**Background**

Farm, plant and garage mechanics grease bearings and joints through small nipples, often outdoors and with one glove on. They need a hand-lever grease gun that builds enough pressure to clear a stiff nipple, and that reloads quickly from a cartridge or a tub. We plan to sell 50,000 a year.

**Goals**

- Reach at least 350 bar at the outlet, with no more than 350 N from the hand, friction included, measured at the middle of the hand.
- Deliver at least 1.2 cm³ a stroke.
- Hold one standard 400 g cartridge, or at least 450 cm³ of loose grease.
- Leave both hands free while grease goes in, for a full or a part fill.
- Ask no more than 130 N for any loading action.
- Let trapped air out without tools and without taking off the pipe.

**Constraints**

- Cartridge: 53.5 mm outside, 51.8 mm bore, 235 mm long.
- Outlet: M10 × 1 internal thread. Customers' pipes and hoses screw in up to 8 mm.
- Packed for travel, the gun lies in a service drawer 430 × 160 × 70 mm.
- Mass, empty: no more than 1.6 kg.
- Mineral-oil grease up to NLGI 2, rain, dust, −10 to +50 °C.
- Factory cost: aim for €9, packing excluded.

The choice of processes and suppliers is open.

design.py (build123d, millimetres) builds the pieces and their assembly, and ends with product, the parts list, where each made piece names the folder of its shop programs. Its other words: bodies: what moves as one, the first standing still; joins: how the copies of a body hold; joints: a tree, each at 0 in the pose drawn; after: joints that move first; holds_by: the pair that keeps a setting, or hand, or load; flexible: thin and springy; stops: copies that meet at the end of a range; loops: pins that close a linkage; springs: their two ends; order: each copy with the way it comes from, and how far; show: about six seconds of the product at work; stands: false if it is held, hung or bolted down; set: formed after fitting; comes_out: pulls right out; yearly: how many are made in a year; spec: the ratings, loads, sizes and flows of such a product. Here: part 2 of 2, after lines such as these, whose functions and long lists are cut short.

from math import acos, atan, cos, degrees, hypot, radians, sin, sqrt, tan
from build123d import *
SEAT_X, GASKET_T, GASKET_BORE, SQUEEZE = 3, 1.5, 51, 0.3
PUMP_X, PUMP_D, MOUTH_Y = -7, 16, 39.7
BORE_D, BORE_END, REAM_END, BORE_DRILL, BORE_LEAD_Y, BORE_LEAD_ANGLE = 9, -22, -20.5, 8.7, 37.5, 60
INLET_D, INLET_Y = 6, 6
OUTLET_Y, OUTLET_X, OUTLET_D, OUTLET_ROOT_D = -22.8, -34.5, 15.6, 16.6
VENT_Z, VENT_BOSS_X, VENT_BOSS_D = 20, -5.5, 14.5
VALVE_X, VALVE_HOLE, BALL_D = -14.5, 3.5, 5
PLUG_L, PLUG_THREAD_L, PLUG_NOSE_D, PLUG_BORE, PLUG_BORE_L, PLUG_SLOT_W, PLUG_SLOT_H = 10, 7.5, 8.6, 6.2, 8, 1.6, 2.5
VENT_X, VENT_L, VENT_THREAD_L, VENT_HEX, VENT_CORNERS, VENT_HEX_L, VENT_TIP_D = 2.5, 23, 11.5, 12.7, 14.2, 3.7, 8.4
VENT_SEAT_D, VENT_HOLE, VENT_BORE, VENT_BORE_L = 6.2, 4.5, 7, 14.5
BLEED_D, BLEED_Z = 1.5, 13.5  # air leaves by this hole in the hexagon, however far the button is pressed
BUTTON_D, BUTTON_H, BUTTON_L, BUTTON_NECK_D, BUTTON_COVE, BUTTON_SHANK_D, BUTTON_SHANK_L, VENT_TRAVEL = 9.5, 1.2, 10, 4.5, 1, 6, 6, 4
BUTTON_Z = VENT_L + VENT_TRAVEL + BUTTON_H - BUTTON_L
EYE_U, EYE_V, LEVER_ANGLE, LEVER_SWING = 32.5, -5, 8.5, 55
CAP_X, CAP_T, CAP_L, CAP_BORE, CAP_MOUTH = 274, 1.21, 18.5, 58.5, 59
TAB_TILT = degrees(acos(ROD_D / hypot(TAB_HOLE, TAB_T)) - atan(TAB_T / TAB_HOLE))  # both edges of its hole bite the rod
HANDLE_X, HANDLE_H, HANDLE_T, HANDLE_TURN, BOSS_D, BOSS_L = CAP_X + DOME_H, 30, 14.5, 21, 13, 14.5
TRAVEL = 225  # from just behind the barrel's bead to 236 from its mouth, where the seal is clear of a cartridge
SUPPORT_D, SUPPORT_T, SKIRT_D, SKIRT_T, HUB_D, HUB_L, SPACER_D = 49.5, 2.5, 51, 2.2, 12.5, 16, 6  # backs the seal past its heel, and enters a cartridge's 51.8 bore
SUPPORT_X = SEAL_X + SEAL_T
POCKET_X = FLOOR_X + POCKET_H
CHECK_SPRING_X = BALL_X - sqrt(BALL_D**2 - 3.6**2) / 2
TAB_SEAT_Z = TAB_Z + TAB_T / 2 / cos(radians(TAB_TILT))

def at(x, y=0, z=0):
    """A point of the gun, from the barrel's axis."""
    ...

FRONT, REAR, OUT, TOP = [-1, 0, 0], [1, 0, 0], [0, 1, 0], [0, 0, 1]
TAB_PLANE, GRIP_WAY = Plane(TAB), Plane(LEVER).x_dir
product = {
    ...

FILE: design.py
    "stops": [
        {"joint": "barrel", "at": 0, "between": ["Barrel-1", "Head-1"]},
        {"joint": "lever", "at": 0, "between": ["Lever-1", "Head-1"]},
        {"joint": "lever", "at": LEVER_SWING, "between": ["Lever-1", "Link-1"]},
        {"joint": "ball", "at": 0, "between": ["Check ball-1", "Head-1"]},
        {"joint": "vent", "at": 0, "between": ["Vent O-ring-1", "Vent body-1"]},
        {"joint": "vent", "at": VENT_TRAVEL, "between": ["Vent button-1", "Vent body-1"]},
        {"joint": "tab", "at": 0, "between": ["Locking tab-1", "Rod-1"]},
        {"joint": "tab", "at": TAB_TILT, "between": ["Locking tab-1", "End cap-1"]},
        {"joint": "rod.slide", "at": 0, "between": ["T-handle-1", "End cap-1"]},
        {"joint": "rod.slide", "at": TRAVEL, "between": ["Rear support-1", "End cap-1"]},
        {"joint": "follower", "at": 0, "between": ["Catch-1", "Cross pin-1"]},
        {"joint": "follower", "at": TRAVEL, "between": ["Rear support-1", "End cap-1"]},
    ],
    "springs": [
        {"copy": "Check spring-1", "from": ["ball", at(CHECK_SPRING_X, OUTLET_Y)], "to": ["frame", at(VALVE_X - PLUG_BORE_L, OUTLET_Y)]},
        {"copy": "Vent spring-1", "from": ["frame", at(VENT_X - VENT_L + VENT_BORE_L, 0, VENT_Z)], "to": ["vent", at(VENT_X - BUTTON_Z, 0, VENT_Z)]},
        {"copy": "Tab spring-1", "from": ["tab", at(CAP_X + TAB_SEAT_Z)], "to": ["barrel", at(HANDLE_X - CAP_T)]},
        {"copy": "Follower spring-1", "from": ["follower", at(SUPPORT_X + SUPPORT_T)], "to": ["barrel", at(POCKET_X)]},
    ],
    "order": [
        {"put": ["Head-1"]},
        {"put": ["Check ball-1"], "from": FRONT, "travel": 30},
        {"put": ["Check spring-1"], "from": FRONT, "travel": 30},
        {"put": ["Valve plug-1"], "from": FRONT, "travel": 30},
        {"put": ["Plunger O-ring-1"], "from": OUT, "travel": 15},
        {"put": ["Head gasket-1"], "from": REAR, "travel": 25},
        {"group": "lever", "steps": [
            {"put": ["Lever-1"]},
            {"put": ["Plunger-1"], "from": [0, -1, 0], "travel": 25},
            {"put": ["Plunger rivet-1"], "from": TOP, "travel": 25},
            {"put": ["Link-1"], "from": [0, -1, 0], "travel": 30},
            {"put": ["Link rivet-2"], "from": TOP, "travel": 30}]},
        {"put": ["@lever"], "from": OUT, "travel": 70},
        {"put": ["Link rivet-1"], "from": TOP, "travel": 30},
        {"group": "vent", "steps": [
            {"put": ["Vent pin-1"]},
            {"put": ["Vent O-ring-1"], "from": FRONT, "travel": 30},
            {"put": ["Vent body-1"], "from": FRONT, "travel": 30},
            {"put": ["Vent spring-1"], "from": FRONT, "travel": 30},
            {"put": ["Vent button-1"], "from": FRONT, "travel": 30}]},
        {"put": ["@vent"], "from": FRONT, "travel": 45},
        {"put": ["Grip-1"], "from": GRIP_WAY, "travel": 120},
        {"group": "barrel", "steps": [
            {"put": ["Barrel-1"]},
            {"put": ["Sleeve-1"], "from": REAR, "travel": 150},
            {"group": "cap", "steps": [
                {"put": ["End cap-1"]},
                {"put": ["Tab spring-1"], "from": FRONT, "travel": 35},
                {"put": ["Locking tab-1"], "from": TAB_PLANE.x_dir, "travel": 50}]},
            {"put": ["@cap"], "from": REAR, "travel": 25},
            {"put": ["Follower spring-1"], "from": FRONT, "travel": 290},
            {"group": "rod", "steps": [
                {"group": "follower", "steps": [
                    {"put": ["Rear support-1"]},
                    {"put": ["Follower seal-1"], "from": FRONT, "travel": 20},
                    {"put": ["Front plate-1"], "from": FRONT, "travel": 20},
                    {"put": ["Catch-1"], "from": FRONT, "travel": 20},
                    {"put": ["Follower rivet-1", "Follower rivet-2"], "from": REAR, "travel": 50}]},
                {"put": ["Rod-1"]},
                {"put": ["Cross pin-1"], "from": OUT, "travel": 20},
                {"put": ["@follower"], "from": REAR, "travel": 320}]},
            {"put": ["@rod"], "from": FRONT, "travel": 325},  # the barrel guides the spring as it is pressed
            {"put": ["T-handle-1"], "from": REAR, "travel": 25}]},
        {"put": ["@barrel"], "from": REAR, "travel": 30},
    ],
    "spec": {
        "size": [390, 143, 63.5],
        "grams": 1400,
        "mates": [["Head-1", "M10x1"]],
        "work": [{"drive": "lever", "by": "arm", "out": "plunger", "travel": 29, "newtons": 2545}],  # 400 bar
        # The 300 N close the lever. The head bears 400 bar in its bore and outlet, like the plug, and 1 bar under its crown
        "loads": [{"joint": "lever", "newtons": 300}, {"in": "Valve plug-1", "bar": 400}, {"in": "Barrel-1", "bar": 1}],
        "flows": [
            {"of": "grease", "bar": 400, "in": at(PUMP_X + BORE_D / 2 + 1, INLET_Y), "out": at(OUTLET_X + 2, OUTLET_Y), "open": {"lever": LEVER_SWING, "ball": 1.5}, "shut": {"lever": 0, "ball": 0}, "bore": 1},
            {"of": "air", "bar": 0.5, "in": at(SEAT_X + 1, 0, VENT_Z - 7), "out": at(VENT_X - BLEED_Z, 0, VENT_Z - VENT_HEX / 2 + 1), "open": {"vent": VENT_TRAVEL}, "shut": {"vent": 0}},
        ],
    },
    "show": [
        {"move": {"tab": TAB_TILT}, "seconds": 0.3},
        {"move": {"rod.slide": 120}, "seconds": 0.9},
        {"move": {"rod.slide": 0, "follower": 120}, "seconds": 0.8},
        {"move": {"tab": 0, "vent": VENT_TRAVEL}, "seconds": 0.3},
        {"move": {"vent": 0}, "seconds": 0.3},
        *[{"move": move, "seconds": 0.9} for move in 2 * [{"lever": LEVER_SWING, "ball": 0}, {"lever": 0, "ball": 1}]],
        {"move": {"ball": 0}, "seconds": 0.2},
    ],
}
